Forest services and mapping crews need to watch large areas for hours from places with no runway: a forest track, a clearing, a farmyard. A multicopter tires too soon, and a hand-launched aeroplane needs open ground to land. They want a battery-powered survey drone that takes off and lands vertically and cruises on a wing. One person brings it in an estate car and puts it together without tools.

It carries a sensor ball that the crews already own: 80 mm across, with a mounting face 61 mm above the ball's centre and four M3 threads on a 50 mm square. The ball must see straight down and ahead to the horizon. The crews' chargers serve 43.2 V lithium packs. About 100 aircraft are needed a year.

| Target | Value |
|---|---|
| Endurance | 150 min in cruise, plus 2 min of hover, on one charge |
| Electrical power | 1,300 W in hover, 200 W in cruise |
| Survey speed | at least 15 m/s |
| Sensor payload | 0.5 kg |
| Take-off mass | at most 9 kg |
| Span | at most 2.6 m |
| Longest piece when packed | 1.15 m |
| Manoeuvre load | 4 g |
| Touch-down | 1 m/s, also on one leg first |
| Clearance under the ball, standing | at least 30 mm |
| Weather | light rain |
| Cost | at most €8,000 to build without the ball; at most €20,000 for moulds and tools |

The designer's answer:

### What two and a half hours demands

Hovering throughout would take 1,300 W × 2.5 h = 3,250 Wh. At the 583 Wh and 2.6 kg of a good lithium-ion pack, that is 14.5 kg of battery. So the wing must carry the cruise, and hover is only for take-off and landing. The budget is then 200 W × 2.5 h = 500 Wh, plus 43 Wh for two minutes of hover. A 12S3P pack of 43.2 V and 13.5 Ah covers it with 7 per cent left. I design for 7.8 kg, or 76.5 N.

### Four lift rotors and one pusher

Tilting two of the lift rotors forward would save the pusher's drive, about 265 g. But each tilt joint would carry full hover thrust, one jam would lose the aircraft, and a propeller sized for 19 N suits a cruise drag of about 6 N poorly. I keep four fixed lift rotors on two booms and add a pusher behind the body.

The lift propellers are 381 mm across. Ideal hover power on their 0.456 m² of disc is 633 W, so 1,300 W allows an overall efficiency of 49 per cent. Propellers of 254 mm would need half as much power again. At 432 mm the front blades would strike the nose. Even now they pass it by an estimated 10 mm, the price of booms only 582 mm apart. A blade that touches could break and drop the aircraft, so a safe gap is missed and the booms must move further apart; the nose can't be slimmer, as its lock pins lie close under the skin there. By how much, a tied-down run at full thrust has to show; wing roots, seams and tail then have to be worked out anew to suit.

Each motor gives 37 N at 8,700 rpm, together 1.9 times the weight. Hover needs about 6,250 rpm and 0.39 N m, against 0.4 N m rated, so hovers must stay short. The motors lean 6° inward. With 10 N more on each rotor of a diagonal pair, the lean adds 2 × 10 × sin 6° × 0.319 = 0.67 N m of yaw in the same sense as the propellers' own reaction.

### A wing that still fits the car

A planform of about 0.54 m² needs a lift coefficient of 0.71 at my cruise speed of 18 m/s. The span is 2,296 mm. At 1.8 m the induced drag would rise by about 1.4 N, a lot when 200 W allows only about 6 N in all. At the permitted 2.6 m, a wing with its joiner would be 1.14 m long, right at the packing limit. Now it is 0.99 m.

The pusher has a 330 mm propeller. Cruise takes about 150 W at the shaft, or 0.22 N m at 6,500 rpm, against 0.25 N m rated.

### Carbon tubes carry the loads

At 4 g each outer wing lifts 92 N, centred 705 mm from the middle. A 22 × 20 mm carbon sleeve runs from seam to seam. Their lift puts 92 × 0.705 = 65 N m on its middle, or 196 MPa. A 19.9 × 17 mm joiner slides 155 mm into it and sees 36 N m and 100 MPa at the seam. A 16 × 14 mm spar continues outward. A roll-wrapped tube should take twice the highest of these stresses.

The boom tube is 14 × 12 mm. Each half of the tail can load it with 19 N up or down, 476 mm behind the front end of the slot for the tail's lead. That puts 9 N m on it there, or about 110 MPa; a rear motor's 37 N puts on 6.8 N m. The tube runs through an aluminium eye under each lift motor, so none of these hangs on a plastic shell.

### Skins without moulds

There are 20 outer shells. Laminated sandwich would be lighter, but even at €3,000 a mould it would cost €60,000, three times the tooling limit. So the shells are sintered in PA12 and painted: 1.2 mm for body and booms, 0.9 mm for wings and tail. Printing also gives ribs, latch pockets and tube bosses in the same piece. The price is mass, and sizes that scatter, so the upper shell is located by two pegs on one side only and the other two have room across the body.

Long tubes slide in with 0.2 mm a side, and epoxy is injected through ports from below. A tight bore would scrape the adhesive off.

The other pieces need no moulds either. Brackets are laser-cut aluminium, tray and deck are laser-cut birch plywood, the motor seats and tail collars are milled, and pins and bolts are turned.

### Folding the tail

The aircraft is 1.23 m long, too long for the car. A tail that lifts off would be one more loose piece, so the inverted V folds down and forward on two pairs of aluminium collars, whose hinge lies 22 mm under the boom axes. A sprung lever on each hooks over a pin, and magnets hold the folded tail. With the lift blades turned fore and aft, the body then measures 1.04 m. The folded apex reaches about 45 mm below the feet, so the aircraft must be lifted to fold it.

Wings, nose and hatch share one sliding latch, six in all. That keeps both the kinds of piece and the cost down.

### Moving the control surfaces

At 26 m/s, the top speed I allow, the dynamic pressure is 414 Pa. Taken over a whole ruddervator, 259 × 57 mm, it gives 0.17 N m at the hinge. The 17 mm horn and 11 mm arm reduce that to about 0.11 N m at the servo, which is rated at 0.5. The ailerons need slightly less. Each surface hangs on a bonded tape of aramid and epoxy, 0.1 mm thick with 3 mm free, so there is no row of hinge pins to align.

### Ball, legs and balance

The ball hangs on four rubber isolators in a belly well, its centre about 20 mm below the skin. A sprung aluminium bow in front and a carbon strut behind hold it 42 mm off the ground. I estimate 220 N on one leg at 1 m/s. At the leg's knee this gives 220 × 124 / 85 = 320 MPa. That rules out 6061-T6, which yields near 275 MPa, so the bow is 7075-T6. The strut is stiff: if it lands first with all 3.9 J, its 4 mm of rubber, even pressed flat, would let through 2 × 3.9 J / 4 mm = 1,950 N. It needs a spring, which isn't in the model yet.

The battery lies ahead of the spar to balance pusher and tail, and slides out forward once the nose cap is off. By estimate the balance point is 30 mm ahead of the neutral point. The pack has only one place, so a different payload shifts the balance.

### Power and wiring

All five motors at full power would draw 4 × 22 + 20 = 108 A. Stalled servos and the electronics add about 83 W / 43.2 V = 2 A. The pack is rated at 135 A, but the plug at 110 A, which would leave it no margin. An overheated plug could burn or cut the power in flight, so the flight controller must read the current on the power board and stop the pusher above 110 − 20 = 90 A, until 20 A are free again. That is enough for the lift motors at full power, but can slow the change to cruise. The model's power budget doesn't have this limit yet. The plug is also the hard disconnect. A power board feeds five speed controllers, the servos and the 5 V and 12 V rails. The lift controllers sit on aluminium plates in the lower skin of the wing roots, and the pusher's sits under an air scoop. The pusher's supply runs along the belly, away from the compass. Spring contacts close the circuits at wing, nose and tail joints, so the crew plugs in only the battery.

### Building and servicing it

Deck and tray go into the lower shell before the upper shell is bonded on. Spar tubes, tail cone and wing roots follow, then motor seats, boom tubes and rear booms. The booms' collars are bonded on one rod through both hinge holes, so that the hinges line up. Motors, boards, tail, wings, ball and battery come next, and the lift and pusher propellers last. The hatch opens over the electronics, and each servo has a screwed cover.

### Check against the brief

- **Endurance:** to be tested; 543 of 583 Wh leaves little for wind or an ageing pack. So that it can't run empty and fall, the flight controller has to turn the aircraft home by itself while the pack still holds the way back and the landing hover, which is still to be set up; on such days that shortens the survey.
- **Power:** voltage met at 43.2 V; 1,300 W and 200 W to be tested; at 8.0 kg, hover needs 51 per cent efficiency, not 49.
- **Survey speed:** to be tested; designed for 18 m/s.
- **Payload:** met for fit, with four M3 isolators on the ball's 50 mm square, and for mass, since 0.5 kg keeps the aircraft well under 9 kg; its mount at 4 g is to be tested.
- **Ball's view:** met straight down and level ahead; belly and legs cut into the view upward and sideways.
- **Take-off mass:** met at about 8.0 kg by a sum of the pieces; that is 0.2 kg more than I design for, and costs energy.
- **Span:** met, 2.30 m.
- **Packed length:** met, 1.04 m for the longest piece, without tools. That one person can do it isn't shown: folding needs the aircraft raised and both tail levers open at once, so a stand has to be worked out.
- **4 g:** tubes have margin by calculation; skins and bonds to be tested.
- **Touch-down:** to be tested; one leg taking all 3.9 J would give by 2 × 3.9 J / 220 N = 35 mm, which leaves the ball little room, and the strut must first get its spring.
- **Ball clearance:** met, about 40 mm once the legs carry the weight.
- **Light rain:** to be tested; the hatch has a foam seal and the body has drains, but the scoop lets rain onto the pusher's controller, which must be a sealed type.
- **Cost:** not costed; mould-free shells, laser-cut plates and the shared latch serve it. Before release it needs suppliers' prices, and printers must confirm 100 × 20 = 2,000 shells a year.

The main weak spots are the small energy reserve, the front blades' closeness to the nose and the stiff rear strut.

The model that follows doesn't have the wider booms or the sprung strut yet, and that holds up its release.

design.py (build123d, millimetres) builds the pieces and their assembly, and ends with product, the parts list, where each made piece names the folder of its shop programs. Its other words: bodies: what moves as one, the first standing still; joins: how the copies of a body hold; joints: a tree, each at 0 in the pose drawn; stops: copies that meet at the end of a range; loops: pins that close a linkage; springs: their two ends; cables: drawn only; order: each copy with the way it comes from, and how far; show: about six seconds of the product at work; yearly: how many are made in a year; spec: the ratings, loads, sizes and flows of such a product; drives: what moves each axis; tools: tool points with their payload; balances: it walks, flies, swims or balances. Part 1 of 4:

FILE: design.py
"""VTOL survey drone: blended wing and body, two booms with four lift rotors, a pusher and a folding inverted-V tail.

x runs along the span toward the left wing, y aft, z up; y = 0 lies midway between the lift rotors.
The fixed shells of body and wings are drawn about that datum; the upper shell, the tail and all other pieces about their own.
"""
import math
from bisect import bisect
from functools import cache

from build123d import *


ADD, CUT, KEEP = Mode.ADD, Mode.SUBTRACT, Mode.INTERSECT
SIDES = (1, -1)  # left, right; or upper, lower

# ---------------------------------------------------------------- outer shape
HALF_SPAN = 1148
SEAM_X = 313  # the outer wings part here
NOSE_Y = -224  # the nose cap parts here
END_Y = 470
FUSELAGE = [  # y, half width, half height, height of the middle, size of the blend into the wing
    (-361, 0, 0, 206, 56),
    (-300, 78, 54, 204, 62),
    (NOSE_Y, 97, 72, 202, 78),
    (-72, 116, 88, 195, 84),
    (126, 101, 83, 181, 66),
    (230, 75, 67, 174, 50),
    (340, 51, 47, 177, 34),
    (END_Y, 29, 22, 184, 18),
]
WING_ROOT = [  # x, leading edge, trailing edge, thickness, height of the trailing edge
    (0, -255, 560, 80, 172),
    (60, -228, 372, 68, 173),
    (100, -200, 258, 58, 175),
    (140, -167, 188, 48, 180),
    (200, -126, 138, 36, 188),
    (270, -110, 116, 29, 194),
    (SEAM_X, -108, 114, 28, 196),
]
LEAD_Z, CAMBER = 206, 0.04
LEAD_SWEEP, TRAIL_SWEEP = 12, 7
TIP_X = 925  # the tip starts to sweep back and rise
TIP_LEAD, TIP_HOOK, TIP_TRAIL, TIP_RISE = 120, 38, 27, 8
EDGE = 0.9  # trailing edges are this thick

BOOM_X, BOOM_Z = 291, 175  # axis of the boom tube
ROTOR_Y, LEAN = 319, 6  # the lift motors lean inward about that axis
COLLAR_Y, COLLAR_LONG, COLLAR_D = 515, 19, 22
BOOM = [  # y, half width, top, bottom, fullness
    (-369, 0, 184, 184, 2.2),
    (-354, 20, 195, 171, 2.3),
    (-ROTOR_Y, 34, 203, 165, 2.5),
    (-270, 22, 205, 165, 2.4),
    (-220, 16, 206, 165, 2.4),
    (-110, 17, 210, 165, 2.5),
    (110, 18, 208, 165, 2.5),
    (220, 17, 205, 165, 2.4),
    (270, 23, 203, 165, 2.4),
    (ROTOR_Y, 34, 203, 165, 2.5),
    (370, 21, 196, 165, 2.3),
    (420, 11, 187, 165, 2),
    (COLLAR_Y - COLLAR_LONG, 10, 185, 165, 2),
]
TAIL_SLOPE, TAIL_ARCH, TAIL_DROOP = 35.5, 110, 2.5  # slope of the legs, radius of the apex, incidence
TAIL_TOP = 347  # leading edge at the apex
TAIL_LEAD, TAIL_CHORD, TAIL_THICK = (541, 600), (164, 151), 0.1  # at the boom and at the apex
TAIL_BOOM = [  # y, half width, top, bottom, fullness
    (COLLAR_Y + COLLAR_LONG, 10, 185, 165, 2),
    (565, 10, 184, 162, 2),
    (640, 9, 173, 152, 2),
    (700, 6, 164, 151, 2),
    (716, 0, 157, 157, 2),
]
FIN = [(-7, 0, 0), (0, 10, 0), (6, 30, 1), (12, 50, 3), (19, 73, 6), (25, 100, 12), (28, 122, 22)]  # past the boom, loss of chord in front and behind
FIN_COVER = ((11, 18), (612, 648), 0.3)  # past the boom, y, depth of its seam

WALL, SKIN = 1.2, 0.9  # body and booms; wings and tail
GAP, BOND, SLIDE = 0.6, 0.1, 0.15  # open seams; a side in a bonded seat; a side in a sliding one
TUBE_FIT, PORT_D, PORT_GROOVE = 0.2, 2.5, 0.5  # a side round a long tube; adhesive is injected from below into a groove in each hidden boss
DRAIN_D, BELLY_DRAINS, CONE_DRAIN = 5, (-44.5, 95, 141), 335  # at the low point of each bay
ROOT_X, CONE_Y, BOOM_JOINT_Y, PANEL_X = 168, 330, 122, 812  # bonded joints that fit the shells to the printer
ROOT_OVERRUN = 22  # the body's skins run on past the root joint and are trimmed to it, so that the wall stays even there
PARTING_Z, PARTING_SLOPE, FLANGE, FLANGE_PEGS, PEG_SLOT = 180, 2.5, 9, (-205, 305), 8  # the body's two shells are bonded on a flange, its rear pegs in slots
FLANGE_EDGE = 1  # the lower shell's rim is cut back to this thickness, and the adhesive fills the seam
FLANGE_FLOAT, CONE_FLOAT, PEG_EAR = 1.6, 1, ((-2.5, 5.5), 12)  # room across for the right pegs, as the prints scatter; the upper flange widens inward round each peg
RIB = 2  # ring frames, keel and the lower shell's flange
APEX_DOWELS, APEX_DOWEL = (0.25, 0.55), (6, 4, 36)  # the tail's halves are bonded on two carbon tubes at these fractions of the chord
TAIL_STUB = 14  # the ruddervators end this far from the booms' axes
HATCH_X, HATCH_FRONT, HATCH_BACK, HATCH_R = 97, -72, 126, 8
LEDGE, LEDGE_T, GASKET, SQUEEZE = 6, 1.4, 2.1, 0.9  # under the hatch's rim; the foam as fitted, and what it has lost
HATCH_RIB, HATCH_RIB_IN = 10, 13  # depth and inset of the frame that keeps the hatch flat on the foam
HATCH_LATCH, HATCH_PAD, HATCH_STOP = (63, 119.5), 0.3, 0.4  # tip of the bolt; height of the flat under the knob; the hatch can be pressed this much further
TONGUE_X, TONGUE_PLAY, HATCH_TILT = 42, 0.45, 4
ANTENNA_Y, ANTENNA_HIGH, GNSS_Y, GNSS_D, GNSS_HIGH = 22, 158, 209, 38, 14
PITOT_Z, PITOT_D, PITOT_TIP, PITOT_LONG = 204, 5, -470, 135
PITOT_COVER, PITOT_COVER_D, STREAMER_X, STREAMER_Y, STREAMER_Z, STREAMER_FOLD = (-482, -415), 11, (-22, 5), -446, 112, 25
COWL = [(340, 24, 254), (466, 26, 245)]  # y, half width, top
COWL_FLANGE, COWL_SCREWS = 6.5, (357, 417, 457)
SHELF_Z, SHELF_SLOPE = 216, 9  # the flat under the cowl, at its mouth

# ---------------------------------------------------------------- structure
SPAR_Y, SPAR_Z, SLEEVE_D, SLEEVE_BORE, JOINER_D, JOINER_IN, JOINER_LEAD = -28, 210, 22, 20, 19.9, 155, 0.7
REAR_Y, REAR_Z, REAR_D = 48, 206, 10
WING_SPAR_D, WING_SPAR_AT, WING_SPAR_X = 16, 0.39, (396, 905)  # fraction of the chord, ends
PANEL_RIBS, TIP_RIBS = (400, 462, 600, 705), (895, 980)
PORTED_BOSS = 10  # width of the outer spar bosses, which enclose their slanting glue grooves
WING_WEBS, WING_WINDOWS, TIP_PEG_AT = (0.22, 0.55), (0.28, 0.495, 0.65), 0.12  # fractions of the chord; the webs keep the skin from buckling
BOOM_TUBE_D, BOOM_TUBE_FRONT, TUBE_IN_COLLAR, STUB_LONG, LEAD_SLOT = 14, -335, 16, 42, (142, 16, 5)  # y, length and width of the slot for the tail servo's lead
FRONT_SADDLES, REAR_SADDLES = (-282, -110, SPAR_Y, BOOM_JOINT_Y - 4), (BOOM_JOINT_Y + 4, ROTOR_Y - 37, ROTOR_Y + 37)
FRAMES = LEG_Y, MAIN_Y, BACK_Y, STRUT_Y = -142, -45, 140, 250  # bulkheads
BOW_Z, BOW_T, BOW_FLAT, BOW_R, BOW_WIDE, FOOT_WIDE, BOW_SWEEP = 110, 4, 30, 225, 54, 18, 32
BOW_KNEE, KNEE_WIDE = 0.3, 32  # above this share of its length a leg widens toward the screws
BOW_SCREWS, BOW_EDGE_R = (40, 22), 0.5  # its cut edges are rounded
STRUT_D, STRUT_LONG, STRUT_FOOT, FOOT_GRIP = 12, 142, 4, 0.2
STRUT_TOP = STRUT_FOOT + STRUT_LONG + RIB
BUZZER_Y, BUZZER = 164, (14, 8)  # in the belly
SWITCH_X, SWITCH_D, SWITCH_DEEP = 760, 12, 12  # under the left wing, 280 outside the rotors' discs

# ---------------------------------------------------------------- latches and the tail's hinge
PIN_D, PIN_SHANK, PIN_GROOVE, PIN_NECK, PIN_FREE = 8, 22, 14, 4.4, 24
NOSE_PIN, NOSE_LATCH_TILT = (95, 205), 20
BOLT_D, BOLT_LONG, BOLT_TRAVEL, KNOB_AT, LATCH_DEPTH = 5, 18, 3.5, -12, 9
BOLT_TAIL_D, HOOK_REACH, HOOK_RAMP = 3, 2.2, 30  # the bolt's tail runs in the case's back; the hooks that hold the hatch, and the ramps on them
CASE_WIDE, CASE_HIGH, CASE_FRONT, CASE_BACK = 8, 8, -4.5, -28.5
NECK_WIDE, NECK_LONG, KNOB_SCREW_Z, KNOB_ENDS, KNOB_WIDE = 4, 6, 10.5, (-9, 5.5), 8.5  # the knob covers its slot when the bolt is home
KNOB_TOP, THUMB_RIB, KNOB_SEAL, KNOB_GAP = 12.5, 2.5, 1, 0.7  # the foam under the hatch's knobs, free and as fitted
SPRING_D, BOLT_WIRE, LEVER_WIRE, BOLT_SPRING, LEVER_SPRING = 4.6, 0.5, 0.7, (9, 12), (7.5, 9.5)  # fitted and free lengths
HINGE_DROP, HINGE_D, LUG_T, LUG_R, LUG_PLAY, LUG_BACK = 22, 3, 4, 4, 0.1, 13
CHEEK_WIDE, CHEEK_TOP, SLOT_WIDE, SLOT_FLOOR, COLLAR_FILLET = 11, 17, 3.4, 9, 3.5
PIVOT_AT, PIVOT_Z, PIVOT_D, SEAT_AT, SEAT_D, SEAT_FLOOR = 9, 13, 3, 15.5, 5, 8
LEVER_T, LEVER_LIFT, HOOK_PLAY, TAIL_FOLD = 3, 14, 0.1, 181
TUBE_END = COLLAR_LONG - TUBE_IN_COLLAR  # from the joint's face; the contact's flange is trapped in front of it
CONTACT_D, CONTACT_LONG, CONTACT_FLANGE, CONTACT_POLES = 10, 7, (13.8, 1), (0, 3.8, 7.6)  # a centre and two rings, so that it needs no key
CROSS_PIN_AT, CROSS_PIN = 13, (2, 20)  # through collar and tube
MAGNET, STOW_Z = (8, 3), 161.5  # under the last saddles and the tail's booms; they hold the folded tail
PRESS, RUN, KEEL, CLIP_D, CLIP_T = 0.02, 0.03, 11.5, 2.3, 0.6  # reamed under and over the pin; flat under the collar; DIN 6799 clip

# ---------------------------------------------------------------- drives
LIFT_PROP, PUSH_PROP, PUSH_TWIST = 381, 330, 1.7  # 15 and 13 inch
BLADE = [  # radius, leading and trailing edge, thickness and angle of a blade, scaled to each propeller
    (6, -8, 8, 4.2, 0),
    (22, -9, 10, 4, 5),
    (40, -12, 20, 3.6, 13),
    (60, -14, 27, 3.2, 15),
    (120, -12, 19, 2.2, 10),
    (170, -7, 12, 1.6, 7),
    (188, -3, 9, 1.3, 6),
    (195, 2, 6, 1, 6),
]
BLADE_ANGLES = {"front left": 46, "front right": -50, "rear left": -50, "rear right": 53, "pusher": -6}
HANDS = {"front left": 1, "front right": -1, "rear left": -1, "rear right": 1}  # 1 turns anticlockwise, seen from above
MOTOR_D, MOTOR_HIGH, MOTOR_CIRCLE, PROP_SCREWS, PROP_HUB = 56, 28, 30, 12, 5
SEAT_HIGH, SEAT_T, PLATE, PLATE_T = 12, 2, (21, 11), 1.5  # the seat lies this far over the boom's axis
SEAT_SQUARE, SEAT_R, SEAT_EYE, SEAT_PORT = 30, 4, (17.2, 14), 6  # the boom tube runs through an eye under each seat
PUSH_Y, PUSH_Z, PUSH_D, PUSH_LONG, PUSH_CIRCLE, PUSH_HUB = 444, 216, 42, 50, 25, 10
FIREWALL_T, FIREWALL_FOOT, FIREWALL_NOTCH, HOOP_LONG = 3, 29, (14, 10), 32  # the notch passes the motor's leads
FIREWALL_SCREWS, BOSS_D = ((0, -24), (15, 22), (-15, 22)), 8  # across and down from the pusher's axis
ESC, ESC_PITCH, ESC_AT, COOLER, COOLER_SCREWS = (50, 21, 9), 23, (218, 13), (72, 56, 1.5), (64, 44)
PUSH_ESC, PUSH_ESC_SCREWS = (30, 62, 8), (22, 54)
AILERON_AT, AILERON_LINK, AILERON_THROW = 0.8, 545, 20  # hinge as a fraction of the chord, station of the linkage, degrees
RUDDER_AT, RUDDER_LINK, RUDDER_THROW = 0.64, 262, 25
HINGE_SUNK, HINGE_GAP, HINGE_BEVEL, STRIP_WIDE, STRIP_T, BATTEN_T = 1.1, 3, 9, 16, 0.1, 0.8
SCOOP_X, SCOOP = (-2.5, 7.5), [(0, -9.5), (-10, -10.5), (-17, -14)]  # in the tail's lower skin, for horn and link at full throw
ARM, HORN, ARM_T, ROD_SPAN, ROD_LONG, BALL_AT, BALL_TOP = 11, 17, 2.5, 36, 22, 3.3, 5.2
SERVO_X, SERVO_Y, SERVO_T, SERVO_LUGS, LUG_THICK = (-33, -3), (-23, 7), 10, ((-18, -27), (-18, 11)), 1.5
SERVO_POST = 20  # the posts for servo and cover reach this far from the servo's middle, into the far skin
SERVO_SOCKET = -18  # y, on its inboard end
COVER_X, COVER_Y, COVER_T, COVER_SCREWS, ARM_SLOT = (-40, 13), (-33, 17), 0.8, ((-35, 12), (8, -28)), ((-2.5, 9.2), 24)
GIMBAL_Y, GIMBAL_Z, GIMBAL_R, GIMBAL_HIGH, GIMBAL_SQUARE, ISOLATOR = 6, 82, 40, 61, 50, 8  # in a well in the belly
WELL, MOUNT, MOUNT_T, MOUNT_SCREWS, MOUNT_BOSS, MOUNT_WINDOW = (124, 86), (116, 76), 1.5, (100, 28), 3, 30

# ---------------------------------------------------------------- equipment
PLY = 3
BATTERY, BATTERY_R, TRAY_Z, TRAY_WIDE, TRAY_SCREWS = (112, 152, 82), 11, 160, 128, (60, -54)  # its strapped end stands out into the nose cap
PAD, PAD_GAP, PAD_AT, TUNNEL_PLAY = (24, 40, 3), 2.5, (38, 210), 1  # foam at both its ends, and a side in its tunnel
BATTERY_BACK = LEG_Y - PAD_GAP
BATTERY_FRONT, BATTERY_TOP = BATTERY_BACK - BATTERY[1], TRAY_Z + PLY + BATTERY[2]
STOP_Y, STOP_WEB = BATTERY_FRONT - PAD_GAP, 14  # the bulkhead in the nose cap, and the depth of the webs behind all four pads
STRAP_Y, STRAP_WIDE, STRAP_T, TONGUE_END = -240, 20, 1.5, -256
DECK_Z, DECK_WIDE, DECK_Y, DECK_SCREWS = 183, 160, (-15, 118), [(s * 73, y) for s in SIDES for y in (-8, 110)]
CONTROLLER, CONTROLLER_Y, FOAM_T, PORTS, PORT_PITCH = (84, 42, 18), 14, 5, range(-3, 4), 11  # two rows of sockets
BOARD, BOARD_R, BOARD_Y, BOARD_HOLES, STANDOFF = (132, 60, 1.6), 3, 87, (123, 51), 10
INLETS, LIFT_OUTLETS, PUSH_OUTLET = ((-44, 18), (-8, 18)), ((59, -9), (59, 9)), (42, 22)  # M5 terminals for minus and plus; XT30 sockets
SOCKET_Y, SERVO_SOCKETS, SUPPLY_SOCKET, SIGNAL_SOCKET, TWELVE_SOCKETS = -25.5, (48, 36), -19.5, -1, (13, 22.5)  # JST XH, along the board's front edge
RADIO, RADIO_Y, SENSOR, SENSOR_AT, DECK_SLOT_Y = (50, 36, 14), -68, (20, 16, 9), (0, -312, 200), 39
ADSB, ADSB_AT = (22, 28, 8), (57, 26)
MAIN_PLUG, MAIN_PLUG_AT, MAIN_POLES, MAIN_FLANGE, MAIN_SCREWS = (13, 29, 22), (-69, 220), 14, (50, 2), 40  # on the front bulkhead, beside the battery
PLUG, NOSE_PLUG_Z, WING_PLUG = (20, 8, 10), 260, (0, 210)
M3_CLEAR, M4_CLEAR, LEAD_IN, ROD_THREAD, CLIP_GROOVE = 3.4, 4.5, 0.4, 10, 0.65
INSERT_M3, INSERT_M4, PILOT = (4, 5), (5, 8), 1.7  # across and long; pilot hole of a 2.2 tapping screw


# ---------------------------------------------------------------- lofting
def sin(degrees):
    return math.sin(math.radians(degrees))


def cos(degrees):
    return math.cos(math.radians(degrees))


def tan(degrees):
    return math.tan(math.radians(degrees))


def steps(first, last, count):
    return [first + (last - first) * k / count for k in range(count + 1)]


def faired(places, values, taut=False):
    """A batten through the values, straight beyond its ends; a taut one never overshoots."""
    gaps = [b - a for a, b in zip(places, places[1:])]
    rates = [(b - a) / gap for a, b, gap in zip(values, values[1:], gaps)]
    slopes = [rates[0], *(2 * p * q / (p + q) if p * q > 0 else 0 for p, q in zip(rates, rates[1:])), rates[-1]]
    for _ in range(0 if taut else 30):
        slopes[0], slopes[-1] = (3 * rates[0] - slopes[1]) / 2, (3 * rates[-1] - slopes[-2]) / 2
        for k in range(1, len(gaps)):
            slopes[k] = (gaps[k] * (3 * rates[k - 1] - slopes[k - 1]) + gaps[k - 1] * (3 * rates[k] - slopes[k + 1])) / (2 * (gaps[k] + gaps[k - 1]))

    def value(place):
        k = bisect(places, place) - 1
        if not 0 <= k < len(gaps):
            k = max(k, 0)
            return values[k] + slopes[k] * (place - places[k])
        t = (place - places[k]) / gaps[k]
        return values[k] + (values[k + 1] - values[k]) * t * t * (3 - 2 * t) + gaps[k] * t * (1 - t) * (slopes[k] * (1 - t) - slopes[k + 1] * t)

    return value


def last_inside(inside, start, end):
    """Walks from start toward end for as long as inside(place) holds."""
    for _ in range(26):
        middle = (start + end) / 2
        start, end = (middle, end) if inside(middle) else (start, middle)
    return start


def lofted(rows):
    """A solid through sections, each a row of points in a plane; a row that stays open is shut by a straight edge."""
    skin = Face.make_surface_from_array_of_points(rows, tol=0.02, min_deg=3)
    rim = lambda point: min(skin.edges(), key=lambda edge: edge.distance_to(point))
    faces, ends = [skin], [[rim(row[len(row) // 2])] for row in (rows[0], rows[-1])]
    if rows[0][0] != rows[0][-1]:
        faces.append(Face.make_surface_from_curves(rim(rows[1][0]), rim(rows[1][-1]).reversed()))
        ends = [[edge, Edge.make_line(edge @ 1, edge @ 0)] for edge, in ends]
    return Solid(Shell(faces + [Face(Wire(end)) for end in ends]))


def aerofoil(s):
    """Signed square of the half thickness at the fraction s of the chord, for a thickness of 1 (NACA four-digit family)."""
    return s * (1 - s) * abs(1 - s) * (1.39 - 0.26 * min(s, 1)) ** 2


def sunk(square, a, b, depth):
    """The square of a half thickness, taken at that depth under the skin."""
    here = square(a, b)
    if not depth:
        return here
    steep = (square(a + 0.5, b) - square(a - 0.5, b)) ** 2 / 4 + (square(a, b + 0.5) - square(a, b - 0.5)) ** 2 / 4
    reach = math.sqrt(max(here + steep, 0)) - depth
    return reach * abs(reach) - steep


def foil_section(square, point, a, inside_y, depth, count=18):
    """The outline at station a, from the trailing edge over the top and back along the bottom."""
    lead = last_inside(lambda y: sunk(square, a, y, depth) > 0, inside_y, inside_y - 450)
    trail = last_inside(lambda y: sunk(square, a, y, depth) > (EDGE / 2 + 0.6 * depth) ** 2, inside_y, inside_y + 700)
    chord = [(lead + (trail - lead) * (1 - cos(turn)) / 2, turn) for turn in steps(-180, 180, 2 * count)]
    return [point(a, y, -math.copysign(math.sqrt(max(sunk(square, a, y, depth), 0)), turn) if turn else 0) for y, turn in chord]


stations, widths, heights, middles, blends = zip(*FUSELAGE)
body_height2, body_middle, body_blend = (faired(stations, values) for values in ([h * h for h in heights], middles, blends))
body_ratio = faired(stations[1:], [h / w for h, w in zip(heights[1:], widths[1:])])
root_lines = [faired([row[0] for row in WING_ROOT], [row[k] for row in WING_ROOT]) for k in (1, 2, 3, 4)]


@cache
def wing_row(x):
    """Leading edge, trailing edge, thickness, heights of both edges and camber of the wing at x."""
    _, lead, trail, thick, trail_z = WING_ROOT[-1]
    chord = trail - lead
    if x <= SEAM_X:
        lead, trail, thick, trail_z = (line(x + max(30 - x, 0) ** 3 / 2700) for line in root_lines)
        return lead, trail, thick, LEAD_Z, trail_z, CAMBER * chord
    out, tip = x - SEAM_X, max(x - TIP_X, 0) / (HALF_SPAN - TIP_X)
    lead += out * tan(LEAD_SWEEP) + TIP_LEAD * tip**2 + TIP_HOOK * tip**12
    trail += out * tan(TRAIL_SWEEP) + TIP_TRAIL * tip**2
    taper, lead_z = (trail - lead) / chord, LEAD_Z + TIP_RISE * tip**2
    return lead, trail, thick * taper, lead_z, lead_z + (trail_z - LEAD_Z) * taper, CAMBER * chord * taper


def chord_y(x, s):
    lead, trail, *_ = wing_row(abs(x))
    return lead + (trail - lead) * s


def skin_square(x, y):
    """Square of the half thickness of wing and fuselage, blended into one."""
    lead, trail, thick, *_ = wing_row(abs(x))
    wing = aerofoil((y - lead) / (trail - lead)) * thick**2
    if abs(x) > BOOM_X:
        return wing
    fuselage, blend = body_height2(y) - (body_ratio(y) * x) ** 2, body_blend(y) ** 2
    return max(wing, fuselage) + max(blend - abs(wing - fuselage), 0) ** 3 / (6 * blend**2)


def skin_point(x, y, half=0):
    """The point that lies `half` above the camber surface."""
    lead, trail, _, lead_z, trail_z, camber = wing_row(abs(x))
    s, share = (y - lead) / (trail - lead), min(max(abs(x) - 40, 0) / 140, 1)
    share = share * share * (3 - 2 * share)
    return Vector(x, y, body_middle(y) * (1 - share) + (lead_z + (trail_z - lead_z) * s + 4 * camber * s * (1 - s)) * share + half)


def on_skin(x, y, side=1, depth=0):
    """The point over (side 1) or under (-1) x, y at that depth beneath the skin."""
    return skin_point(x, y, side * math.sqrt(max(sunk(skin_square, x, y, depth), 0)))


def skin_plane(x, y, side=1):
    """The plane that touches the skin there: z points out, y aft."""
    along, across = on_skin(x, y + 8, side) - on_skin(x, y - 8, side), on_skin(x + 8, y, side) - on_skin(x - 8, y, side)
    normal = across.cross(along) * side
    return Plane(on_skin(x, y, side), x_dir=along.cross(normal), z_dir=normal)


def skin_loft(places, depth=0, count=18):
    return lofted([foil_section(skin_square, skin_point, x, chord_y(x, 0.3), depth, count) for x in places])


@cache
def centre_body(depth=0):
    half = [*steps(4, 76, 9), *steps(82, ROOT_X + ROOT_OVERRUN, 18)]
    return skin_loft([-x for x in half[::-1]] + half, depth, 24)


@cache
def above_skin(depth):
    """All that lies over the hatch's part of the back, down to that depth beneath the skin."""
    edge = HATCH_X + 9
    rows = [[on_skin(x, y, 1, depth) for x in steps(-edge, edge, 24)] for y in steps(HATCH_FRONT - 10, HATCH_BACK + 10, 10)]
    return Solid.extrude(Face.make_surface_from_array_of_points(rows, tol=0.01, min_deg=3), (0, 0, 100))


def nose_body(depth=0):
    def section(y):
        edge = last_inside(lambda x: sunk(skin_square, x, y, depth) > 0, 0, 200)
        return [on_skin(edge * sin(turn), y, 1 if 90 < turn < 270 else -1, depth) for turn in steps(0, 360, 36)]

    tip, back = last_inside(lambda y: sunk(skin_square, 0, y, depth) > 0, NOSE_Y, NOSE_Y - 200), NOSE_Y - GAP - depth
    return lofted([section(tip + (back - tip) * (1 - cos(turn)) / (1 - cos(75))) for turn in steps(2, 75, 16)])


def pod_loft(rows, ys, depth):
    """A boom through its rows; a row without width is a round end."""
    places = [row[0] for row in rows]
    wide2, high2, middle, full = (faired(places, values, taut=True) for values in zip(*((w * w, (top - low) ** 2 / 4, (top + low) / 2, n) for _, w, top, low, n in rows)))

    def section(y):
        wide, high = (math.sqrt(sunk(lambda a, b: square(b) - a * a, 0, y, depth)) for square in (wide2, high2))
        radii = [(turn, (abs(sin(turn)) ** full(y) + abs(cos(turn)) ** full(y)) ** (-1 / full(y))) for turn in steps(0, 360, 32)]
        return [Vector(BOOM_X + wide * r * sin(turn), y, middle(y) - high * r * cos(turn)) for turn, r in radii]

    return lofted([section(y) for y in ys])


def front_boom_body(depth=0):
    tip = BOOM[0][0] + 0.15 + 1.5 * depth
    return pod_loft(BOOM, [*(tip + 0.6 * k * k for k in range(8)), *steps(-333, -209, 24), *steps(-200, BOOM_JOINT_Y - depth, 30)], depth)


def rear_boom_body(depth=0):
    return pod_loft(BOOM, steps(BOOM_JOINT_Y + depth, BOOM[-1][0] - 20 * depth, 72), depth)


def tail_boom_body(depth=0):
    front, tip = TAIL_BOOM[0][0] + 25 * depth, TAIL_BOOM[-1][0] - 0.3 - 16 * depth
    return pod_loft(TAIL_BOOM, [*steps(front, tip - 34, 10), *(tip - 0.9 * k * k for k in range(5, -1, -1))], depth)


TAIL_BEND = TAIL_ARCH * math.radians(TAIL_SLOPE)  # length of half the arch
TAIL_RUN = TAIL_BEND + (BOOM_X - TAIL_ARCH * sin(TAIL_SLOPE)) / cos(TAIL_SLOPE)  # from the apex to the boom
TAIL_END = TAIL_RUN - TAIL_STUB
fin_lines = [faired([TAIL_RUN - 50, *(TAIL_RUN + row[0] for row in FIN)], [0, *(row[k] for row in FIN)], taut=True) for k in (1, 2)]


@cache
def tail_row(run):
    """x, z, slope, leading edge and chord at that distance from the apex."""
    slope, straight = math.degrees(min(abs(run), TAIL_BEND) / TAIL_ARCH), max(abs(run) - TAIL_BEND, 0)
    drop = TAIL_ARCH * (1 - cos(slope)) + straight * sin(slope)
    share = drop / (TAIL_ARCH * (1 - cos(TAIL_SLOPE)) + (TAIL_RUN - TAIL_BEND) * sin(TAIL_SLOPE))
    x = TAIL_ARCH * sin(slope) + straight * cos(slope)
    return math.copysign(x, run), TAIL_TOP - drop, math.copysign(slope, run), *(top + (low - top) * share for low, top in (TAIL_LEAD, TAIL_CHORD))


def tail_y(run, s):
    *_, lead, chord = tail_row(run)
    front, back = (line(abs(run)) for line in fin_lines)
    return lead + front + (chord - front - back) * s


def tail_square(run, y):
    lead, trail = tail_y(run, 0), tail_y(run, 1)
    return aerofoil((y - lead) / (trail - lead)) * (TAIL_THICK * (trail - lead)) ** 2


def tail_point(run, y, half=0):
    x, z, slope, lead, _ = tail_row(run)
    half -= (y - lead) * tan(TAIL_DROOP)
    return Vector(x + half * sin(slope), y, z + half * cos(slope))


def on_tail(run, y, side=1):
    return tail_point(run, y, side * math.sqrt(tail_square(run, y)))


def tail_plane_at(run, s):
    """On the chord at that fraction: x down the left leg, y aft, z out of its upper side."""
    return Plane(tail_point(run, tail_y(run, s)), x_dir=(cos(TAIL_SLOPE), 0, -sin(TAIL_SLOPE)), z_dir=(sin(TAIL_SLOPE), 0, cos(TAIL_SLOPE)))


def tail_loft(runs, depth=0):
    return lofted([foil_section(tail_square, tail_point, run, tail_y(run, 0.3), depth, 14) for run in runs])


def blade_section(plane, lead, trail, thick, camber=0):
    """A plain aerofoil in a plane, its chord along the plane's x."""
    chord = [((1 - cos(turn)) / 2, turn) for turn in steps(-180, 180, 16)]
    half = lambda s: math.sqrt(max(aerofoil(s), 0)) * (thick - EDGE / 2) + EDGE / 2 * s
    return [plane.from_local_coords((lead + (trail - lead) * s, 4 * camber * s * (1 - s) - math.copysign(half(s), turn))) for s, turn in chord]


# ---------------------------------------------------------------- features
def block(xs, ys, zs, mode=ADD):
    """A box between limits; a single number stands for that width about 0."""
    limits = [sorted(v) if isinstance(v, tuple) else (-v / 2, v / 2) for v in (xs, ys, zs)]
    with Locations(tuple(sum(v) / 2 for v in limits)):
        Box(*(high - low for low, high in limits), mode=mode)


def barrel(d, ends, axis="z", at=(0, 0), mode=ADD):
    """A cylinder along an axis between two ends; `at` gives the other two coordinates."""
    centre = list(at)
    centre.insert("xyz".index(axis), sum(ends) / 2)
    with Locations(tuple(centre)):
        Cylinder(d / 2, abs(ends[1] - ends[0]), rotation={"x": (0, 90, 0), "y": (90, 0, 0), "z": (0, 0, 0)}[axis], mode=mode)


def slab(xs, ys, zs, radius, mode=ADD):
    """A block whose corners are round, seen along z."""
    xs, ys = (v if isinstance(v, tuple) else (-v / 2, v / 2) for v in (xs, ys))
    with BuildSketch(Plane.XY.offset(zs[0])) as outline:
        with Locations((sum(xs) / 2, sum(ys) / 2)):
            RectangleRounded(xs[1] - xs[0], ys[1] - ys[0], radius)
    add(Solid.extrude(outline.sketch.face(), (0, 0, zs[1] - zs[0])), mode=mode)


def prism(points, xs, mode=ADD):
    """A polygon in y and z, drawn out along x."""
    add(Solid.extrude(Face(Wire.make_polygon([(xs[0], y, z) for y, z in points])), (xs[1] - xs[0], 0, 0)), mode=mode)


def turned(points, mode=ADD):
    """A profile of radius and height, revolved about z."""
    add(Solid.revolve(Face(Wire.make_polygon([(r, 0, z) for r, z in points])), 360, Axis.Z), mode=mode)


def socket(d, depth, mode=ADD):
    """A bore down from z = 0, with a lead-in."""
    turned([(0, 1), (d / 2 + LEAD_IN, 1), (d / 2 + LEAD_IN, 0), (d / 2, -LEAD_IN), (d / 2, -depth), (0, -depth)], mode)


def slotted_socket(d, room, depth):
    """A socket with that much more room along x."""
    with BuildPart() as slot:
        with BuildSketch():
            SlotOverall(d + room, d)
        extrude(amount=-depth)
        with BuildSketch():
            SlotOverall(d + room + 2 * LEAD_IN, d + 2 * LEAD_IN)
        extrude(amount=-LEAD_IN, taper=45)
    return slot.part


def grid(across, along):
    return [(i * across / 2, j * along / 2) for i in SIDES for j in SIDES]


def on_circle(d):
    return grid(d * cos(45), d * cos(45))


def flipped(shape):
    return shape.mirror(Plane.YZ)


def other(vector, side=-1):
    vector = Vector(vector)
    return Vector(side * vector.X, vector.Y, vector.Z)


def both(*places, even="y"):
    """Each place on the left and its image on the right, for a piece that is symmetric in its own x, y or z."""
    image = lambda p: Plane(other(p.origin), x_dir=other(p.x_dir) * (-1 if even == "x" else 1), z_dir=other(p.z_dir) * (-1 if even == "z" else 1))
    return [place for left in places for place in (left, image(Plane(left)).location)]


def facing(point, way):
    return Plane(point, z_dir=way).location


# ---------------------------------------------------------------- places on the left side
OUT, AFT, OVER, ABOUT = Rot(0, 90, 0), Rot(-90, 0, 0), Rot(180, 0, 0), Rot(0, 0, 180)  # z turned to +x, to +y and down; half a turn
PARTING = Pos(0, 0, PARTING_Z) * Rot(-PARTING_SLOPE, 0, 0)
TAIL_LEG = tail_plane_at(TAIL_END, 0.33).location  # at the ruddervator's outer end
APEX = [Pos(tail_point(0, tail_y(0, s)) - (0, 0, 0.6)) * OUT for s in APEX_DOWELS]
MOTOR_SEATS = [Pos(BOOM_X, y, BOOM_Z) * Rot(0, -LEAN, 0) * Pos(0, 0, SEAT_HIGH) for y in (-ROTOR_Y, ROTOR_Y)]
MOTORS = both(*(seat * Pos(0, 0, SEAT_T) for seat in MOTOR_SEATS), even="x")
PROPS = [motor * Rot(0, 0, BLADE_ANGLES[name]) for motor, name in zip(MOTORS, HANDS)]
PUSHER = Pos(0, PUSH_Y, PUSH_Z) * AFT
PUSH_ROTOR = PUSHER * Rot(0, 0, BLADE_ANGLES["pusher"])
SHELF = Pos(0, COWL[0][0], SHELF_Z) * Rot(-SHELF_SLOPE, 0, 0)
PUSH_ESC_PLACE = SHELF * Pos(0, CONE_Y - COWL[0][0] + PUSH_ESC[1] / 2 + 1, 0)
COOLER_PLACE = skin_plane(*ESC_AT, -1).location * Pos(0, 0, 1.5)
GNSS_PLACE = skin_plane(0, GNSS_Y).location
SWITCH_PLACE = skin_plane(SWITCH_X, chord_y(SWITCH_X, WING_WINDOWS[1]), -1).location * Pos(0, 0, 0.5)
BUZZER_PLACE = skin_plane(0, BUZZER_Y, -1).location * Pos(0, 0, 0.5)
ANTENNA_Z = round(on_skin(0, ANTENNA_Y).Z) + 2
GIMBAL = Pos(0, GIMBAL_Y, GIMBAL_Z)
MOUNT_PLACE = GIMBAL * Pos(0, 0, GIMBAL_HIGH + ISOLATOR)
MOUNT_INSERTS = [MOUNT_PLACE * Pos(x, y, MOUNT_T) * OVER for x, y in grid(*MOUNT_SCREWS)]
BOW_INSERTS = [Pos(x, LEG_Y + y, BOW_Z) * OVER for x, y in grid(*BOW_SCREWS)]
FLOOR_INSERTS = [Pos(s * TRAY_SCREWS[0] / 2, TRAY_SCREWS[1], TRAY_Z) for s in SIDES] + [Pos(x, y, DECK_Z) for x, y in DECK_SCREWS]
BOARD_POSTS = [Pos(x, BOARD_Y + y, DECK_Z + PLY) for x, y in grid(*BOARD_HOLES)]
BOARD_PLACE = Pos(0, BOARD_Y, DECK_Z + PLY + STANDOFF)
FIREWALL = PUSHER * Pos(0, 0, -FIREWALL_T)
FIREWALL_INSERTS = [FIREWALL * Pos(at) for at in FIREWALL_SCREWS]
MAIN_PLUG_PLACE = Pos(MAIN_PLUG_AT[0], NOSE_Y, MAIN_PLUG_AT[1]) * Rot(90, 0, 0)
MAIN_INSERTS = [MAIN_PLUG_PLACE * Pos(0, s * MAIN_SCREWS / 2, 0) for s in SIDES]
COLLARS = [Pos(s * BOOM_X, COLLAR_Y, BOOM_Z) for s in SIDES]
LEVERS = [collar * Pos(0, PIVOT_AT, PIVOT_Z) for collar in COLLARS]
HINGE_PINS = [collar * Pos(-LUG_PLAY - LUG_T, 0, -HINGE_DROP) * OUT for collar in COLLARS]
FOLD = COLLARS[0] * Pos(0, 0, -HINGE_DROP)
BOOM_MAGNET = Pos(BOOM_X, REAR_SADDLES[-1], STOW_Z)
TAIL_MAGNET = FOLD * Rot(TAIL_FOLD, 0, 0) * FOLD.inverse() * BOOM_MAGNET * OVER  # lies on the other when the tail is folded

# A lock pin's z points out of the seam; a latch's bolt points along its y, and its knob along z.
WING_PIN = Pos(SEAM_X, REAR_Y, REAR_Z) * OUT
NOSE_PIN_PLACE = facing((NOSE_PIN[0], NOSE_Y, NOSE_PIN[1]), (0, -1, 0))
PIN_TO_TIP = PIN_NECK / 2 + 0.1
WING_LATCH = Plane((SEAM_X + GAP + PIN_GROOVE, REAR_Y, REAR_Z), x_dir=(-1, 0, 0), z_dir=(0, 0, -1)).location * Pos(0, -PIN_TO_TIP, 0)
NOSE_LATCH = Plane((NOSE_PIN[0], NOSE_Y - GAP - PIN_GROOVE, NOSE_PIN[1]), x_dir=(0, 1, 0), z_dir=(cos(NOSE_LATCH_TILT), 0, -sin(NOSE_LATCH_TILT))).location * Pos(0, -PIN_TO_TIP, 0)
HATCH_LATCH_PLACE = skin_plane(HATCH_LATCH[0], HATCH_LATCH[1] + KNOB_AT).location * Pos(0, -KNOB_AT, HATCH_PAD - LATCH_DEPTH)
LATCHES = both(WING_LATCH, NOSE_LATCH, HATCH_LATCH_PLACE, even="x")
TONGUE = skin_plane(TONGUE_X, HATCH_FRONT + LEDGE).location
WING_PLUG_PLACE = Plane((SEAM_X, *WING_PLUG), x_dir=(0, 1, 0), z_dir=(1, 0, 0)).location
NOSE_PLUG_PLACE = Plane((0, NOSE_Y, NOSE_PLUG_Z), x_dir=(1, 0, 0), z_dir=(0, -1, 0)).location
SPAR_ENDS = [skin_point(x, chord_y(x, WING_SPAR_AT)) for x in (WING_SPAR_X[0], TIP_X)]
WING_SPAR = facing(SPAR_ENDS[0], SPAR_ENDS[1] - SPAR_ENDS[0])
WING_SPAR_LONG = round((WING_SPAR_X[1] - WING_SPAR_X[0]) / (SPAR_ENDS[1] - SPAR_ENDS[0]).normalized().X, -1)


def shelf_z(y):
    return SHELF_Z - (y - COWL[0][0]) * tan(SHELF_SLOPE)


def cowl_screw(y):
    (front, narrow, _), (back, wide, _) = COWL
    return Pos(narrow + (wide - narrow) * (y - front) / (back - front) + COWL_FLANGE / 2, y, shelf_z(y)) * Rot(-SHELF_SLOPE, 0, 0)


class Control:
    """An aileron or ruddervator with its linkage, whose servo swings further than the flap. The hinge's x runs outboard along its axis, y aft under the upper skin."""

    def __init__(self, surface, chord, at, link, ends, throw):
        top = lambda station, s: surface(station, chord(station, s), 1)
        along, aft = (top(ends[1], at) - top(ends[0], at)).normalized(), top(link, at + 0.03) - top(link, at - 0.03)
        normal = along.cross(aft).normalized()
        plane = Plane(top(link, at) - normal * HINGE_SUNK, x_dir=along, z_dir=normal)
        front, back = (plane.to_local_coords(surface(link, chord(link, at) - ROD_SPAN + y, -1)) for y in COVER_Y)
        pitch = math.degrees(math.atan2(back.Z - front.Z, back.Y - front.Y))
        height = front.Z * cos(pitch) - front.Y * sin(pitch) + SERVO_T / 2 + COVER_T + 0.3
        rod = pitch - math.degrees(math.asin(height / ROD_SPAN))
        self.ends, self.hinge = ends, plane.location
        self.swing = math.ceil(math.degrees(math.asin(HORN / ARM * sin(throw)))) + 1
        self.span = tuple(plane.to_local_coords(top(end, at)).X for end in ends)
        self.arm = self.hinge * Pos(0, -ROD_SPAN * cos(rod), -ROD_SPAN * sin(rod))
        self.servo = self.arm * Rot(pitch, 0, 0)
        self.balls = [place * Pos(ARM_T / 2, 0, -long) * OUT for place, long in ((self.arm, ARM), (self.hinge, HORN))]
        first, last = ((ball * Pos(0, 0, BALL_AT)).position for ball in self.balls)
        self.eyes = [Plane(a, x_dir=b - a, z_dir=along).location for a, b in ((first, last), (last, first))]
        self.rod = self.eyes[0] * Pos(((last - first).length - ROD_LONG) / 2, 0, 0) * OUT
        self.strip, self.strip_long = self.hinge * Pos(sum(self.span) / 2, 0, 0), round(self.span[1] - self.span[0]) - 4
        self.battens = [self.strip * Pos(0, s * (STRIP_WIDE + HINGE_GAP) / 4, -(STRIP_T + BATTEN_T) / 2) for s in (-1, 1)]  # fixed, moving
        self.servo_screws = [self.servo * Pos(x, y, -LUG_THICK / 2) * OVER for x, y in SERVO_LUGS]
        self.cover = self.servo * Pos(0, 0, -(SERVO_T + COVER_T) / 2)
        self.cover_screws = [self.cover * Pos(x, y, -COVER_T / 2) * OVER for x, y in COVER_SCREWS]


AILERON = Control(on_skin, chord_y, AILERON_AT, AILERON_LINK, (SEAM_X + 1.5, PANEL_X - 1.5), AILERON_THROW)
RUDDER = Control(on_tail, tail_y, RUDDER_AT, RUDDER_LINK, (TAIL_BEND + 4.5, TAIL_END - 1.5), RUDDER_THROW)
CONTROLS = (AILERON, RUDDER)


# ---------------------------------------------------------------- features that the shells share
def latch_boss():
    block(CASE_WIDE + 3, (CASE_BACK - 1.5, CASE_FRONT), (-CASE_HIGH / 2 - 1.5, LATCH_DEPTH + 8))


def latch_pocket():
    """The seat of a latch's case, the way of its bolt's tail, the slot of its knob and the flat on which this slides."""
    block(CASE_WIDE + 2 * BOND, (CASE_BACK - BOND, CASE_FRONT + BOND), CASE_HIGH + 2 * BOND)
    barrel(BOLT_TAIL_D + 0.8, (CASE_BACK - BOLT_TRAVEL - 0.5, CASE_BACK), "y")
    block(NECK_WIDE + 0.8, (KNOB_AT - BOLT_TRAVEL - NECK_LONG / 2 - 0.3, KNOB_AT + NECK_LONG / 2 + 0.3), (0, LATCH_DEPTH + 1))
    knob_flat((LATCH_DEPTH, LATCH_DEPTH + 10))


def knob_flat(zs, grow=0):
    slab(KNOB_WIDE + 1 + 2 * grow, (KNOB_AT + KNOB_ENDS[0] - BOLT_TRAVEL - 0.5 - grow, KNOB_AT + KNOB_ENDS[1] + 0.5 + grow), zs, 3 + grow)


def hatch_hook():
    """Stands on the ledge. Its ramp pushes the bolt back, and its top stops the hatch where the bolt runs in freely."""
    under, top, back = BOLT_D / 2 + 0.05, LATCH_DEPTH - HATCH_PAD - WALL - HATCH_STOP, 2
    nose = under + 0.4
    prism([(back, top), ((top - nose) * tan(HOOK_RAMP) - HOOK_REACH, top), (-HOOK_REACH, nose), (0.8 - HOOK_REACH, under), (0.5, under), (0.5, -3), (back, -3), (7.5, under + 2), (back, under + 2)], (-5.5, 5.5))


def pin_lock_boss():
    block((PIN_GROOVE - PIN_FREE - 2, PIN_GROOVE), (CASE_FRONT, PIN_TO_TIP + 6), (-6, LATCH_DEPTH + 12))
    block((-CASE_WIDE / 2 - 1.5, PIN_GROOVE), (CASE_BACK - 1.5, CASE_FRONT), (-6, LATCH_DEPTH + 12))


def pin_lock_pocket():
    """A lock pin's socket with its latch, which goes in from the seam."""
    latch_pocket()
    block((0, PIN_GROOVE + 1), (CASE_BACK - BOND, CASE_FRONT + BOND), CASE_HIGH + 2 * BOND)
    block((-BOLT_D / 2 - 0.3, PIN_GROOVE + 1), (CASE_FRONT, PIN_TO_TIP), BOLT_D + 0.6)
    with Locations(Pos(PIN_GROOVE, PIN_TO_TIP, 0) * OUT):
        socket(PIN_D + 2 * SLIDE, PIN_FREE + 0.5)


def plug_boss():
    block(PLUG[0] + 3, PLUG[1] + 3, (-PLUG[2] - WALL, 0))


def plug_pocket():
    block(PLUG[0] + 2 * BOND, PLUG[1] + 2 * BOND, (-PLUG[2], 1))
    block(PLUG[0] - 4, PLUG[1] - 1, (-PLUG[2] - 2, 0))


def behind_hinge(xs, face, mode=ADD):
    """All that lies aft of the fixed (face -1) or the moving (1) side of a hinge's gap, which opens downward."""
    gap = face * HINGE_GAP / 2
    prism([(gap, 9), (gap, -1), (gap + face * 20 * tan(HINGE_BEVEL), -21), (90, -21), (90, 9)], xs, mode)


def hinge_bar(xs):
    """The spars on both sides of the gap, set back from it, and the stock for the lips under which the tape is bonded."""
    inner, outer = STRIP_WIDE / 2 + TUBE_FIT, STRIP_WIDE / 2 + TUBE_FIT + SKIN
    half = [(outer, 9), (outer, -21), (inner, -21), (inner, -1.5)]
    prism(half + [(-y, z) for y, z in half[::-1]], xs)


def strip_rebate(xs, mode=ADD):
    block(xs, STRIP_WIDE + 2 * TUBE_FIT, (-2.6, STRIP_T / 2), mode)


def servo_bay():
    slab((COVER_X[0] - 2, COVER_X[1] + 2), (COVER_Y[0] - 2, COVER_Y[1] + 2), (-12, -SERVO_T / 2 + WALL), 5)
    for at in (*SERVO_LUGS, *COVER_SCREWS):
        barrel(6, (-6, SERVO_POST), at=at)


def servo_pocket():
    slab((COVER_X[0] - 0.3, COVER_X[1] + 0.3), (COVER_Y[0] - 0.3, COVER_Y[1] + 0.3), (-12, -SERVO_T / 2), 4.3)
    block((SERVO_X[0] - 0.3, 4), (SERVO_Y[0] - 0.3, SERVO_Y[1] + 0.3), (-6, SERVO_T / 2 + 0.3))
    block(*ARM_SLOT, (-6, 0))
    for x, y in SERVO_LUGS:
        block((x - 4.3, x + 4.3), (y - 4.5, y + 4.5), (-6, LUG_THICK / 2))
        barrel(PILOT, (0, 6.5), at=(x, y))
    for at in COVER_SCREWS:
        barrel(PILOT, (-6, 1.5), at=at)


def motor_well():
    barrel(MOTOR_D + 3 + 2 * WALL, (-RIB, 40))


def motor_pocket(toward):
    """The well, the opening that clocks the seat by its eye, the ways for the four screws, which also drain it, and the notch for the leads."""
    barrel(MOTOR_D + 3, (0, 40))
    block(SEAT_EYE[0] + 2 * TUBE_FIT, SEAT_EYE[1] + 2 * TUBE_FIT, (-SEAT_HIGH, 1))
    barrel(SEAT_EYE[0] + 2 * BOND, (-SEAT_EYE[1] / 2 - TUBE_FIT, SEAT_EYE[1] / 2 + TUBE_FIT), "y", (0, -SEAT_HIGH))
    for at in on_circle(MOTOR_CIRCLE):
        barrel(6.4, (-30, 1), at=at)
    barrel(8, (toward * 20, toward * 36), "y", (0, 5.5))


def peg(d, long):
    turned([(0, 1), (d / 2, 1), (d / 2, 0.5 - long), (d / 2 - 0.5, -long), (0, -long)])


def saddle(y):
    block((BOOM_X - 9.5, BOOM_X + 9.5), (y - 4, y + 4), (BOOM_Z - 15, BOOM_Z + 9.2))

def glue_port(d, point, along, mode=ADD):
    """A groove round a tube of that size, and the hole that leads up to it through the lower skin."""
    with Locations(Plane(point, x_dir=(0, 0, -1), z_dir=along)):
        barrel(d + 2 * (TUBE_FIT + PORT_GROOVE), (-PORT_D / 2 - 0.25, PORT_D / 2 + 0.25), mode=mode)
        barrel(PORT_D, (0, 25), "x", mode=mode)


def magnet_boss():
    turned([(0, 0), (MAGNET[0] / 2 + 1.3, 0), (MAGNET[0] / 2 + 2, MAGNET[1] + 6), (0, MAGNET[1] + 6)])


def magnet_pocket():
    barrel(MAGNET[0] + 2 * BOND, (-1, MAGNET[1]))


def drain(y):
    low = on_skin(0, y, -1).Z
    barrel(DRAIN_D, (low - 2, low + 4.5), at=(0, y))


def rib_windows(x, fractions):
    for s in fractions:
        y = chord_y(x, s)
        barrel(round(1.2 * math.sqrt(skin_square(x, y))), (x - 3, x + 3), "x", (y, skin_point(x, y).Z), CUT)


def hatch_outline(grow, zs=(205, 330), mode=ADD):
    slab(2 * (HATCH_X + grow), (HATCH_FRONT - grow, HATCH_BACK + grow), zs, max(HATCH_R + grow, 3), mode)


ROOT_WAYS = [(-85, 207, 22), (2, 205, 22), (26, 204, 18), (85, 198, 12)]  # y, z and size of the holes between body and wing root
BOOM_WAY, BOOM_PEG = (BOOM_X, 193), (BOOM_X + 11.5, 185)
PEG_D, BOOM_PEG_D, PEG_LONG = 5, 3.5, 5
STOP_WINDOW = (2 * PAD_AT[0] - PAD[0] - 6, 56)  # between the battery's pads
CONE_WAY, CONE_PEGS = (0, 185), [(s * 30, 180) for s in SIDES]


# ---------------------------------------------------------------- centre body
def bulkhead(y):
    """A ring frame. The two in front carry the battery's tray in their slots; the battery passes the first and stops at the second."""
    with BuildPart() as frame:
        block(2 * ROOT_X, (y, y + (RIB if y > MAIN_Y else WALL)), (90, 300))
        with BuildSketch(Plane.XZ.offset(-y)) as windows:
            if y > MAIN_Y:
                high = math.sqrt(body_height2(y))
                with Locations((0, body_middle(y))):
                    Ellipse(high / body_ratio(y) - 9, high - 10)
            elif y == MAIN_Y:
                with Locations((0, 243)):
                    RectangleRounded(170, 110, 12)
                with Locations(*((s * 118, 206) for s in SIDES)):
                    Ellipse(24, 13)
            else:
                with Locations((0, TRAY_Z)):
                    Rectangle(TRAY_WIDE + 0.6, PLY + 0.3, align=(Align.CENTER, Align.MIN))
            if y == STRUT_Y:
                with Locations((0, STRUT_TOP)):
                    Rectangle(2 * ROOT_X, STRUT_TOP, align=(Align.CENTER, Align.MAX), mode=CUT)
            if y == LEG_Y:
                with Locations((0, NOSE_PLUG_Z + 1)):
                    SlotOverall(60, 16)
                with Locations((0, PAD_AT[1] - 5)):
                    RectangleRounded(*STOP_WINDOW, 8)
                with Locations(*((s * 80, 210) for s in SIDES)):
                    Ellipse(19, 30)
        extrude(amount=3, both=True, mode=CUT)
    return frame.part


def battery_room(grow, ys, floor):
    """The battery's section, grown by that much and standing on that floor."""
    with BuildPart() as room:
        block(BATTERY[0] + 2 * grow, ys, (floor, BATTERY_TOP + grow))
        fillet(room.edges().filter_by(Axis.Y).group_by(Axis.Z)[-1], BATTERY_R + grow)
    return room.part


def battery_tunnel():
    """Guides the battery from the front bulkhead to its stop."""
    ys, floor = (NOSE_Y + WALL / 2, LEG_Y + WALL / 2), TRAY_Z + PLY + 0.5
    with BuildPart() as tunnel:
        add(battery_room(TUNNEL_PLAY + WALL, ys, floor))
        add(battery_room(TUNNEL_PLAY, ys, floor), mode=CUT)
        with Locations((0, sum(ys) / 2, 0)):
            slab(72, 60, (BATTERY_TOP, 300), 8, CUT)
        with Locations(Pos(0, sum(ys) / 2, PAD_AT[1] - 8) * OUT):
            slab(50, 56, (-99, 99), 8, CUT)
    return tunnel.part


def parting_edge(y, below=0):
    """Half the body's width where its shells part, or that far below."""
    return last_inside(lambda x: skin_square(x, y) > 0 and on_skin(x, y, -1).Z < PARTING_Z - below - y * tan(PARTING_SLOPE), 0, ROOT_X)


def parting_outline(inset=0, below=0):
    with BuildSketch(Plane(PARTING)) as outline:
        with BuildLine():
            edge = Spline(*((parting_edge(y, below) - inset, y) for y in steps(NOSE_Y - 6, CONE_Y + 10, 19)))
            mirror(about=Plane.YZ)
            for end in (edge @ 0, edge @ 1):
                Line(end, other(end))
        make_face()
    return outline.sketch


def flange_pegs():
    return [PARTING * Pos(s * (parting_edge(y) - FLANGE + 3.5), y, 0) * OVER for s in SIDES for y in FLANGE_PEGS]


def moved_to(frame, shape):
    """The shape, drawn about that frame in place of the airframe's datum."""
    with BuildPart() as piece:
        add(frame.inverse() * shape)
    return piece.part


@cache
def body_shell():
    with BuildPart() as flange:
        with Locations(PARTING):
            block(400, 900, (-RIB, WALL))
        extrude(parting_outline(FLANGE), amount=2 * WALL, both=True, mode=CUT)
    with BuildPart() as ledge:
        add(above_skin(WALL + GASKET + LEDGE_T))
        hatch_outline(3, mode=KEEP)
    with BuildPart() as rebate:
        add(above_skin(WALL + GASKET))
        hatch_outline(0, mode=KEEP)
    with BuildPart() as fittings:
        for y in (NOSE_Y, *FRAMES):
            add(bulkhead(y))
        add(flange.part)
        add(battery_tunnel())
        keel = [on_skin(0, y, -1) for y in steps(NOSE_Y, CONE_Y, 14)]
        prism([(p.Y, p.Z + 7) for p in keel] + [(CONE_Y, 80), (NOSE_Y, 80)], (-RIB / 2, RIB / 2))
        block(WALL, (NOSE_Y, MAIN_Y), (80, TRAY_Z))  # ties the bow to three frames and carries the tray
        prism([(STRUT_Y - 60, 80), (STRUT_Y, STRUT_TOP), (CONE_Y, STRUT_TOP), (CONE_Y, 80)], (-WALL / 2, WALL / 2))  # stays the strut
        with Locations(MOUNT_PLACE):
            slab(WELL[0] + 2 * WALL, WELL[1] + 2 * WALL, (-GIMBAL_HIGH, MOUNT_T + MOUNT_BOSS + WALL), GIMBAL_R + WALL)
        with Locations(*MOUNT_INSERTS):
            barrel(9, (-8.5, 0))
        for s in SIDES:
            barrel(SLEEVE_D + 4, (s * (ROOT_X - 10), s * ROOT_X), "x", (SPAR_Y, SPAR_Z))
            barrel(REAR_D + 4, (s * (ROOT_X - 8), s * ROOT_X), "x", (REAR_Y, REAR_Z))
            block((s * (NOSE_PIN[0] - 6.5), s * 125), (NOSE_Y, NOSE_Y + PIN_SHANK + 2), (NOSE_PIN[1] - 6.5, NOSE_PIN[1] + 6.5))
            block((s * (TRAY_SCREWS[0] / 2 - 5), s * (TRAY_SCREWS[0] / 2 + 5)), (TRAY_SCREWS[1] - 5, MAIN_Y), (TRAY_Z - 9, TRAY_Z))
            block((s * PAD_AT[0] - WALL / 2, s * PAD_AT[0] + WALL / 2), (LEG_Y, LEG_Y + STOP_WEB), (TRAY_Z + PLY + 0.3, 300))
        for x, y in DECK_SCREWS:
            barrel(9, (DECK_Z - 22, DECK_Z), at=(x, y))
            block((x, math.copysign(ROOT_X, x)), (y - WALL / 2, y + WALL / 2), (DECK_Z - 38, DECK_Z - 12))
            block((x - WALL / 2, x + WALL / 2), (y - 12, y + 12), (80, DECK_Z - 12))
        with Locations(*BOW_INSERTS):
            barrel(11, (-15, 0))
        barrel(STRUT_D + 5, (90, STRUT_TOP), at=(0, STRUT_Y))
        with Locations(GNSS_PLACE):
            barrel(GNSS_D + 4, (-GNSS_HIGH - 0.4, 5))
        with Locations(*MAIN_INSERTS):
            barrel(BOSS_D, (-BOSS_D, 0))
        with Locations(MAIN_PLUG_PLACE):
            block(MAIN_PLUG[0] + 3, MAIN_SCREWS, (-BOSS_D, 0))
        with Locations(BUZZER_PLACE):
            barrel(BUZZER[0] + 4, (-BUZZER[1] - RIB, 3))
        with Locations(NOSE_PLUG_PLACE):
            plug_boss()
        for at in CONE_PEGS:
            barrel(9 + CONE_FLOAT, (CONE_Y - 7, CONE_Y), "y", at)
    with BuildPart() as room:
        add(centre_body(WALL))
        block(2 * (ROOT_X - WALL), (NOSE_Y - 1, CONE_Y - RIB), (80, 300), KEEP)
        add(ledge.part, mode=CUT)
        add(fittings.part, mode=CUT)
    with BuildPart() as holes:
        hatch_outline(-LEDGE, (222, 330))
        add(battery_room(TUNNEL_PLAY, (NOSE_Y - 1, NOSE_Y + 2), TRAY_Z + 1))
        with Locations(MAIN_PLUG_PLACE):
            block(MAIN_PLUG[0] + 0.6, MAIN_PLUG[1] + 0.6, (-BOSS_D - 1, 1))
        for y in BELLY_DRAINS:
            drain(y)
        barrel(DRAIN_D + 1, (LEG_Y - 3, LEG_Y + 4), "y", (0, on_skin(0, LEG_Y, -1).Z + 4.5))  # lets water through the frame over the bow
        for s in SIDES:
            with Locations(facing((s * ROOT_X, SPAR_Y, SPAR_Z), (s, 0, 0))):
                socket(SLEEVE_D + 2 * TUBE_FIT, 12)
            with Locations(facing((s * ROOT_X, REAR_Y, REAR_Z), (s, 0, 0))):
                socket(REAR_D + 2 * TUBE_FIT, 12)
            for y, z, d in ROOT_WAYS:
                barrel(d, (s * (ROOT_X - 2), s * (ROOT_X + 1)), "x", (y, z))
        with Locations(*both(NOSE_PIN_PLACE)):
            socket(PIN_D + BOND, PIN_SHANK + 0.5)
        with Locations(NOSE_PLUG_PLACE):
            plug_pocket()
        with Locations(MOUNT_PLACE):
            slab(*WELL, (-GIMBAL_HIGH, MOUNT_T + MOUNT_BOSS), GIMBAL_R)
            barrel(MOUNT_WINDOW, (0, 10))  # lets the gimbal's plugs through, and cooling air in
        with Locations(*MOUNT_INSERTS):
            barrel(8, (-MOUNT_BOSS, 0), mode=CUT)
        with Locations(*FLOOR_INSERTS, *MOUNT_INSERTS, *MAIN_INSERTS):
            barrel(INSERT_M3[0], (-INSERT_M3[1] - 2, 0))
        with Locations(*BOW_INSERTS):
            barrel(INSERT_M4[0], (-INSERT_M4[1] - 3, 1))
        barrel(STRUT_D + 2 * BOND, (90, STRUT_FOOT + STRUT_LONG), at=(0, STRUT_Y))
        with Locations(GNSS_PLACE):
            barrel(GNSS_D + 0.6, (-GNSS_HIGH + 0.8, 5))
            barrel(10, (-GNSS_HIGH - 3, 0))
        with Locations(BUZZER_PLACE):
            socket(BUZZER[0] + 2 * BOND, BUZZER[1])
            barrel(6, (-16, 0))
        barrel(30, (CONE_Y - RIB - 1, CONE_Y + 1), "y", CONE_WAY)
        left, right = (Pos(x, CONE_Y, z) * AFT for x, z in CONE_PEGS)
        with Locations(left):  # locates the tail cone
            socket(PEG_D + 2 * BOND, PEG_LONG + 0.5)
        with Locations(right):  # only clocks it
            add(slotted_socket(PEG_D + 2 * BOND, CONE_FLOAT, PEG_LONG + 0.5))
    with BuildPart() as body:
        add(centre_body())
        block(2 * ROOT_X, (NOSE_Y, CONE_Y), (80, 300), KEEP)
        slab(2 * BOW_FLAT, (LEG_Y - BOW_WIDE / 2, LEG_Y + BOW_WIDE / 2), (BOW_Z, BOW_Z + 16), 4)
        with Locations(GNSS_PLACE):
            barrel(GNSS_D + 3.6, (-8, 0.3))
        add(room.part, mode=CUT)
        add(rebate.part, mode=CUT)
        add(holes.part, mode=CUT)
        with Locations(*LATCHES[4:]):
            hatch_hook()
    return body.part


def under_parting():
    """What belongs to the lower shell, with the deck's posts."""
    with BuildPart() as space:
        with Locations(PARTING):
            block(400, 900, (-120, 0))
        for at in DECK_SCREWS:
            barrel(11, (DECK_Z - 22, DECK_Z + 1), at=at)
    return space.part
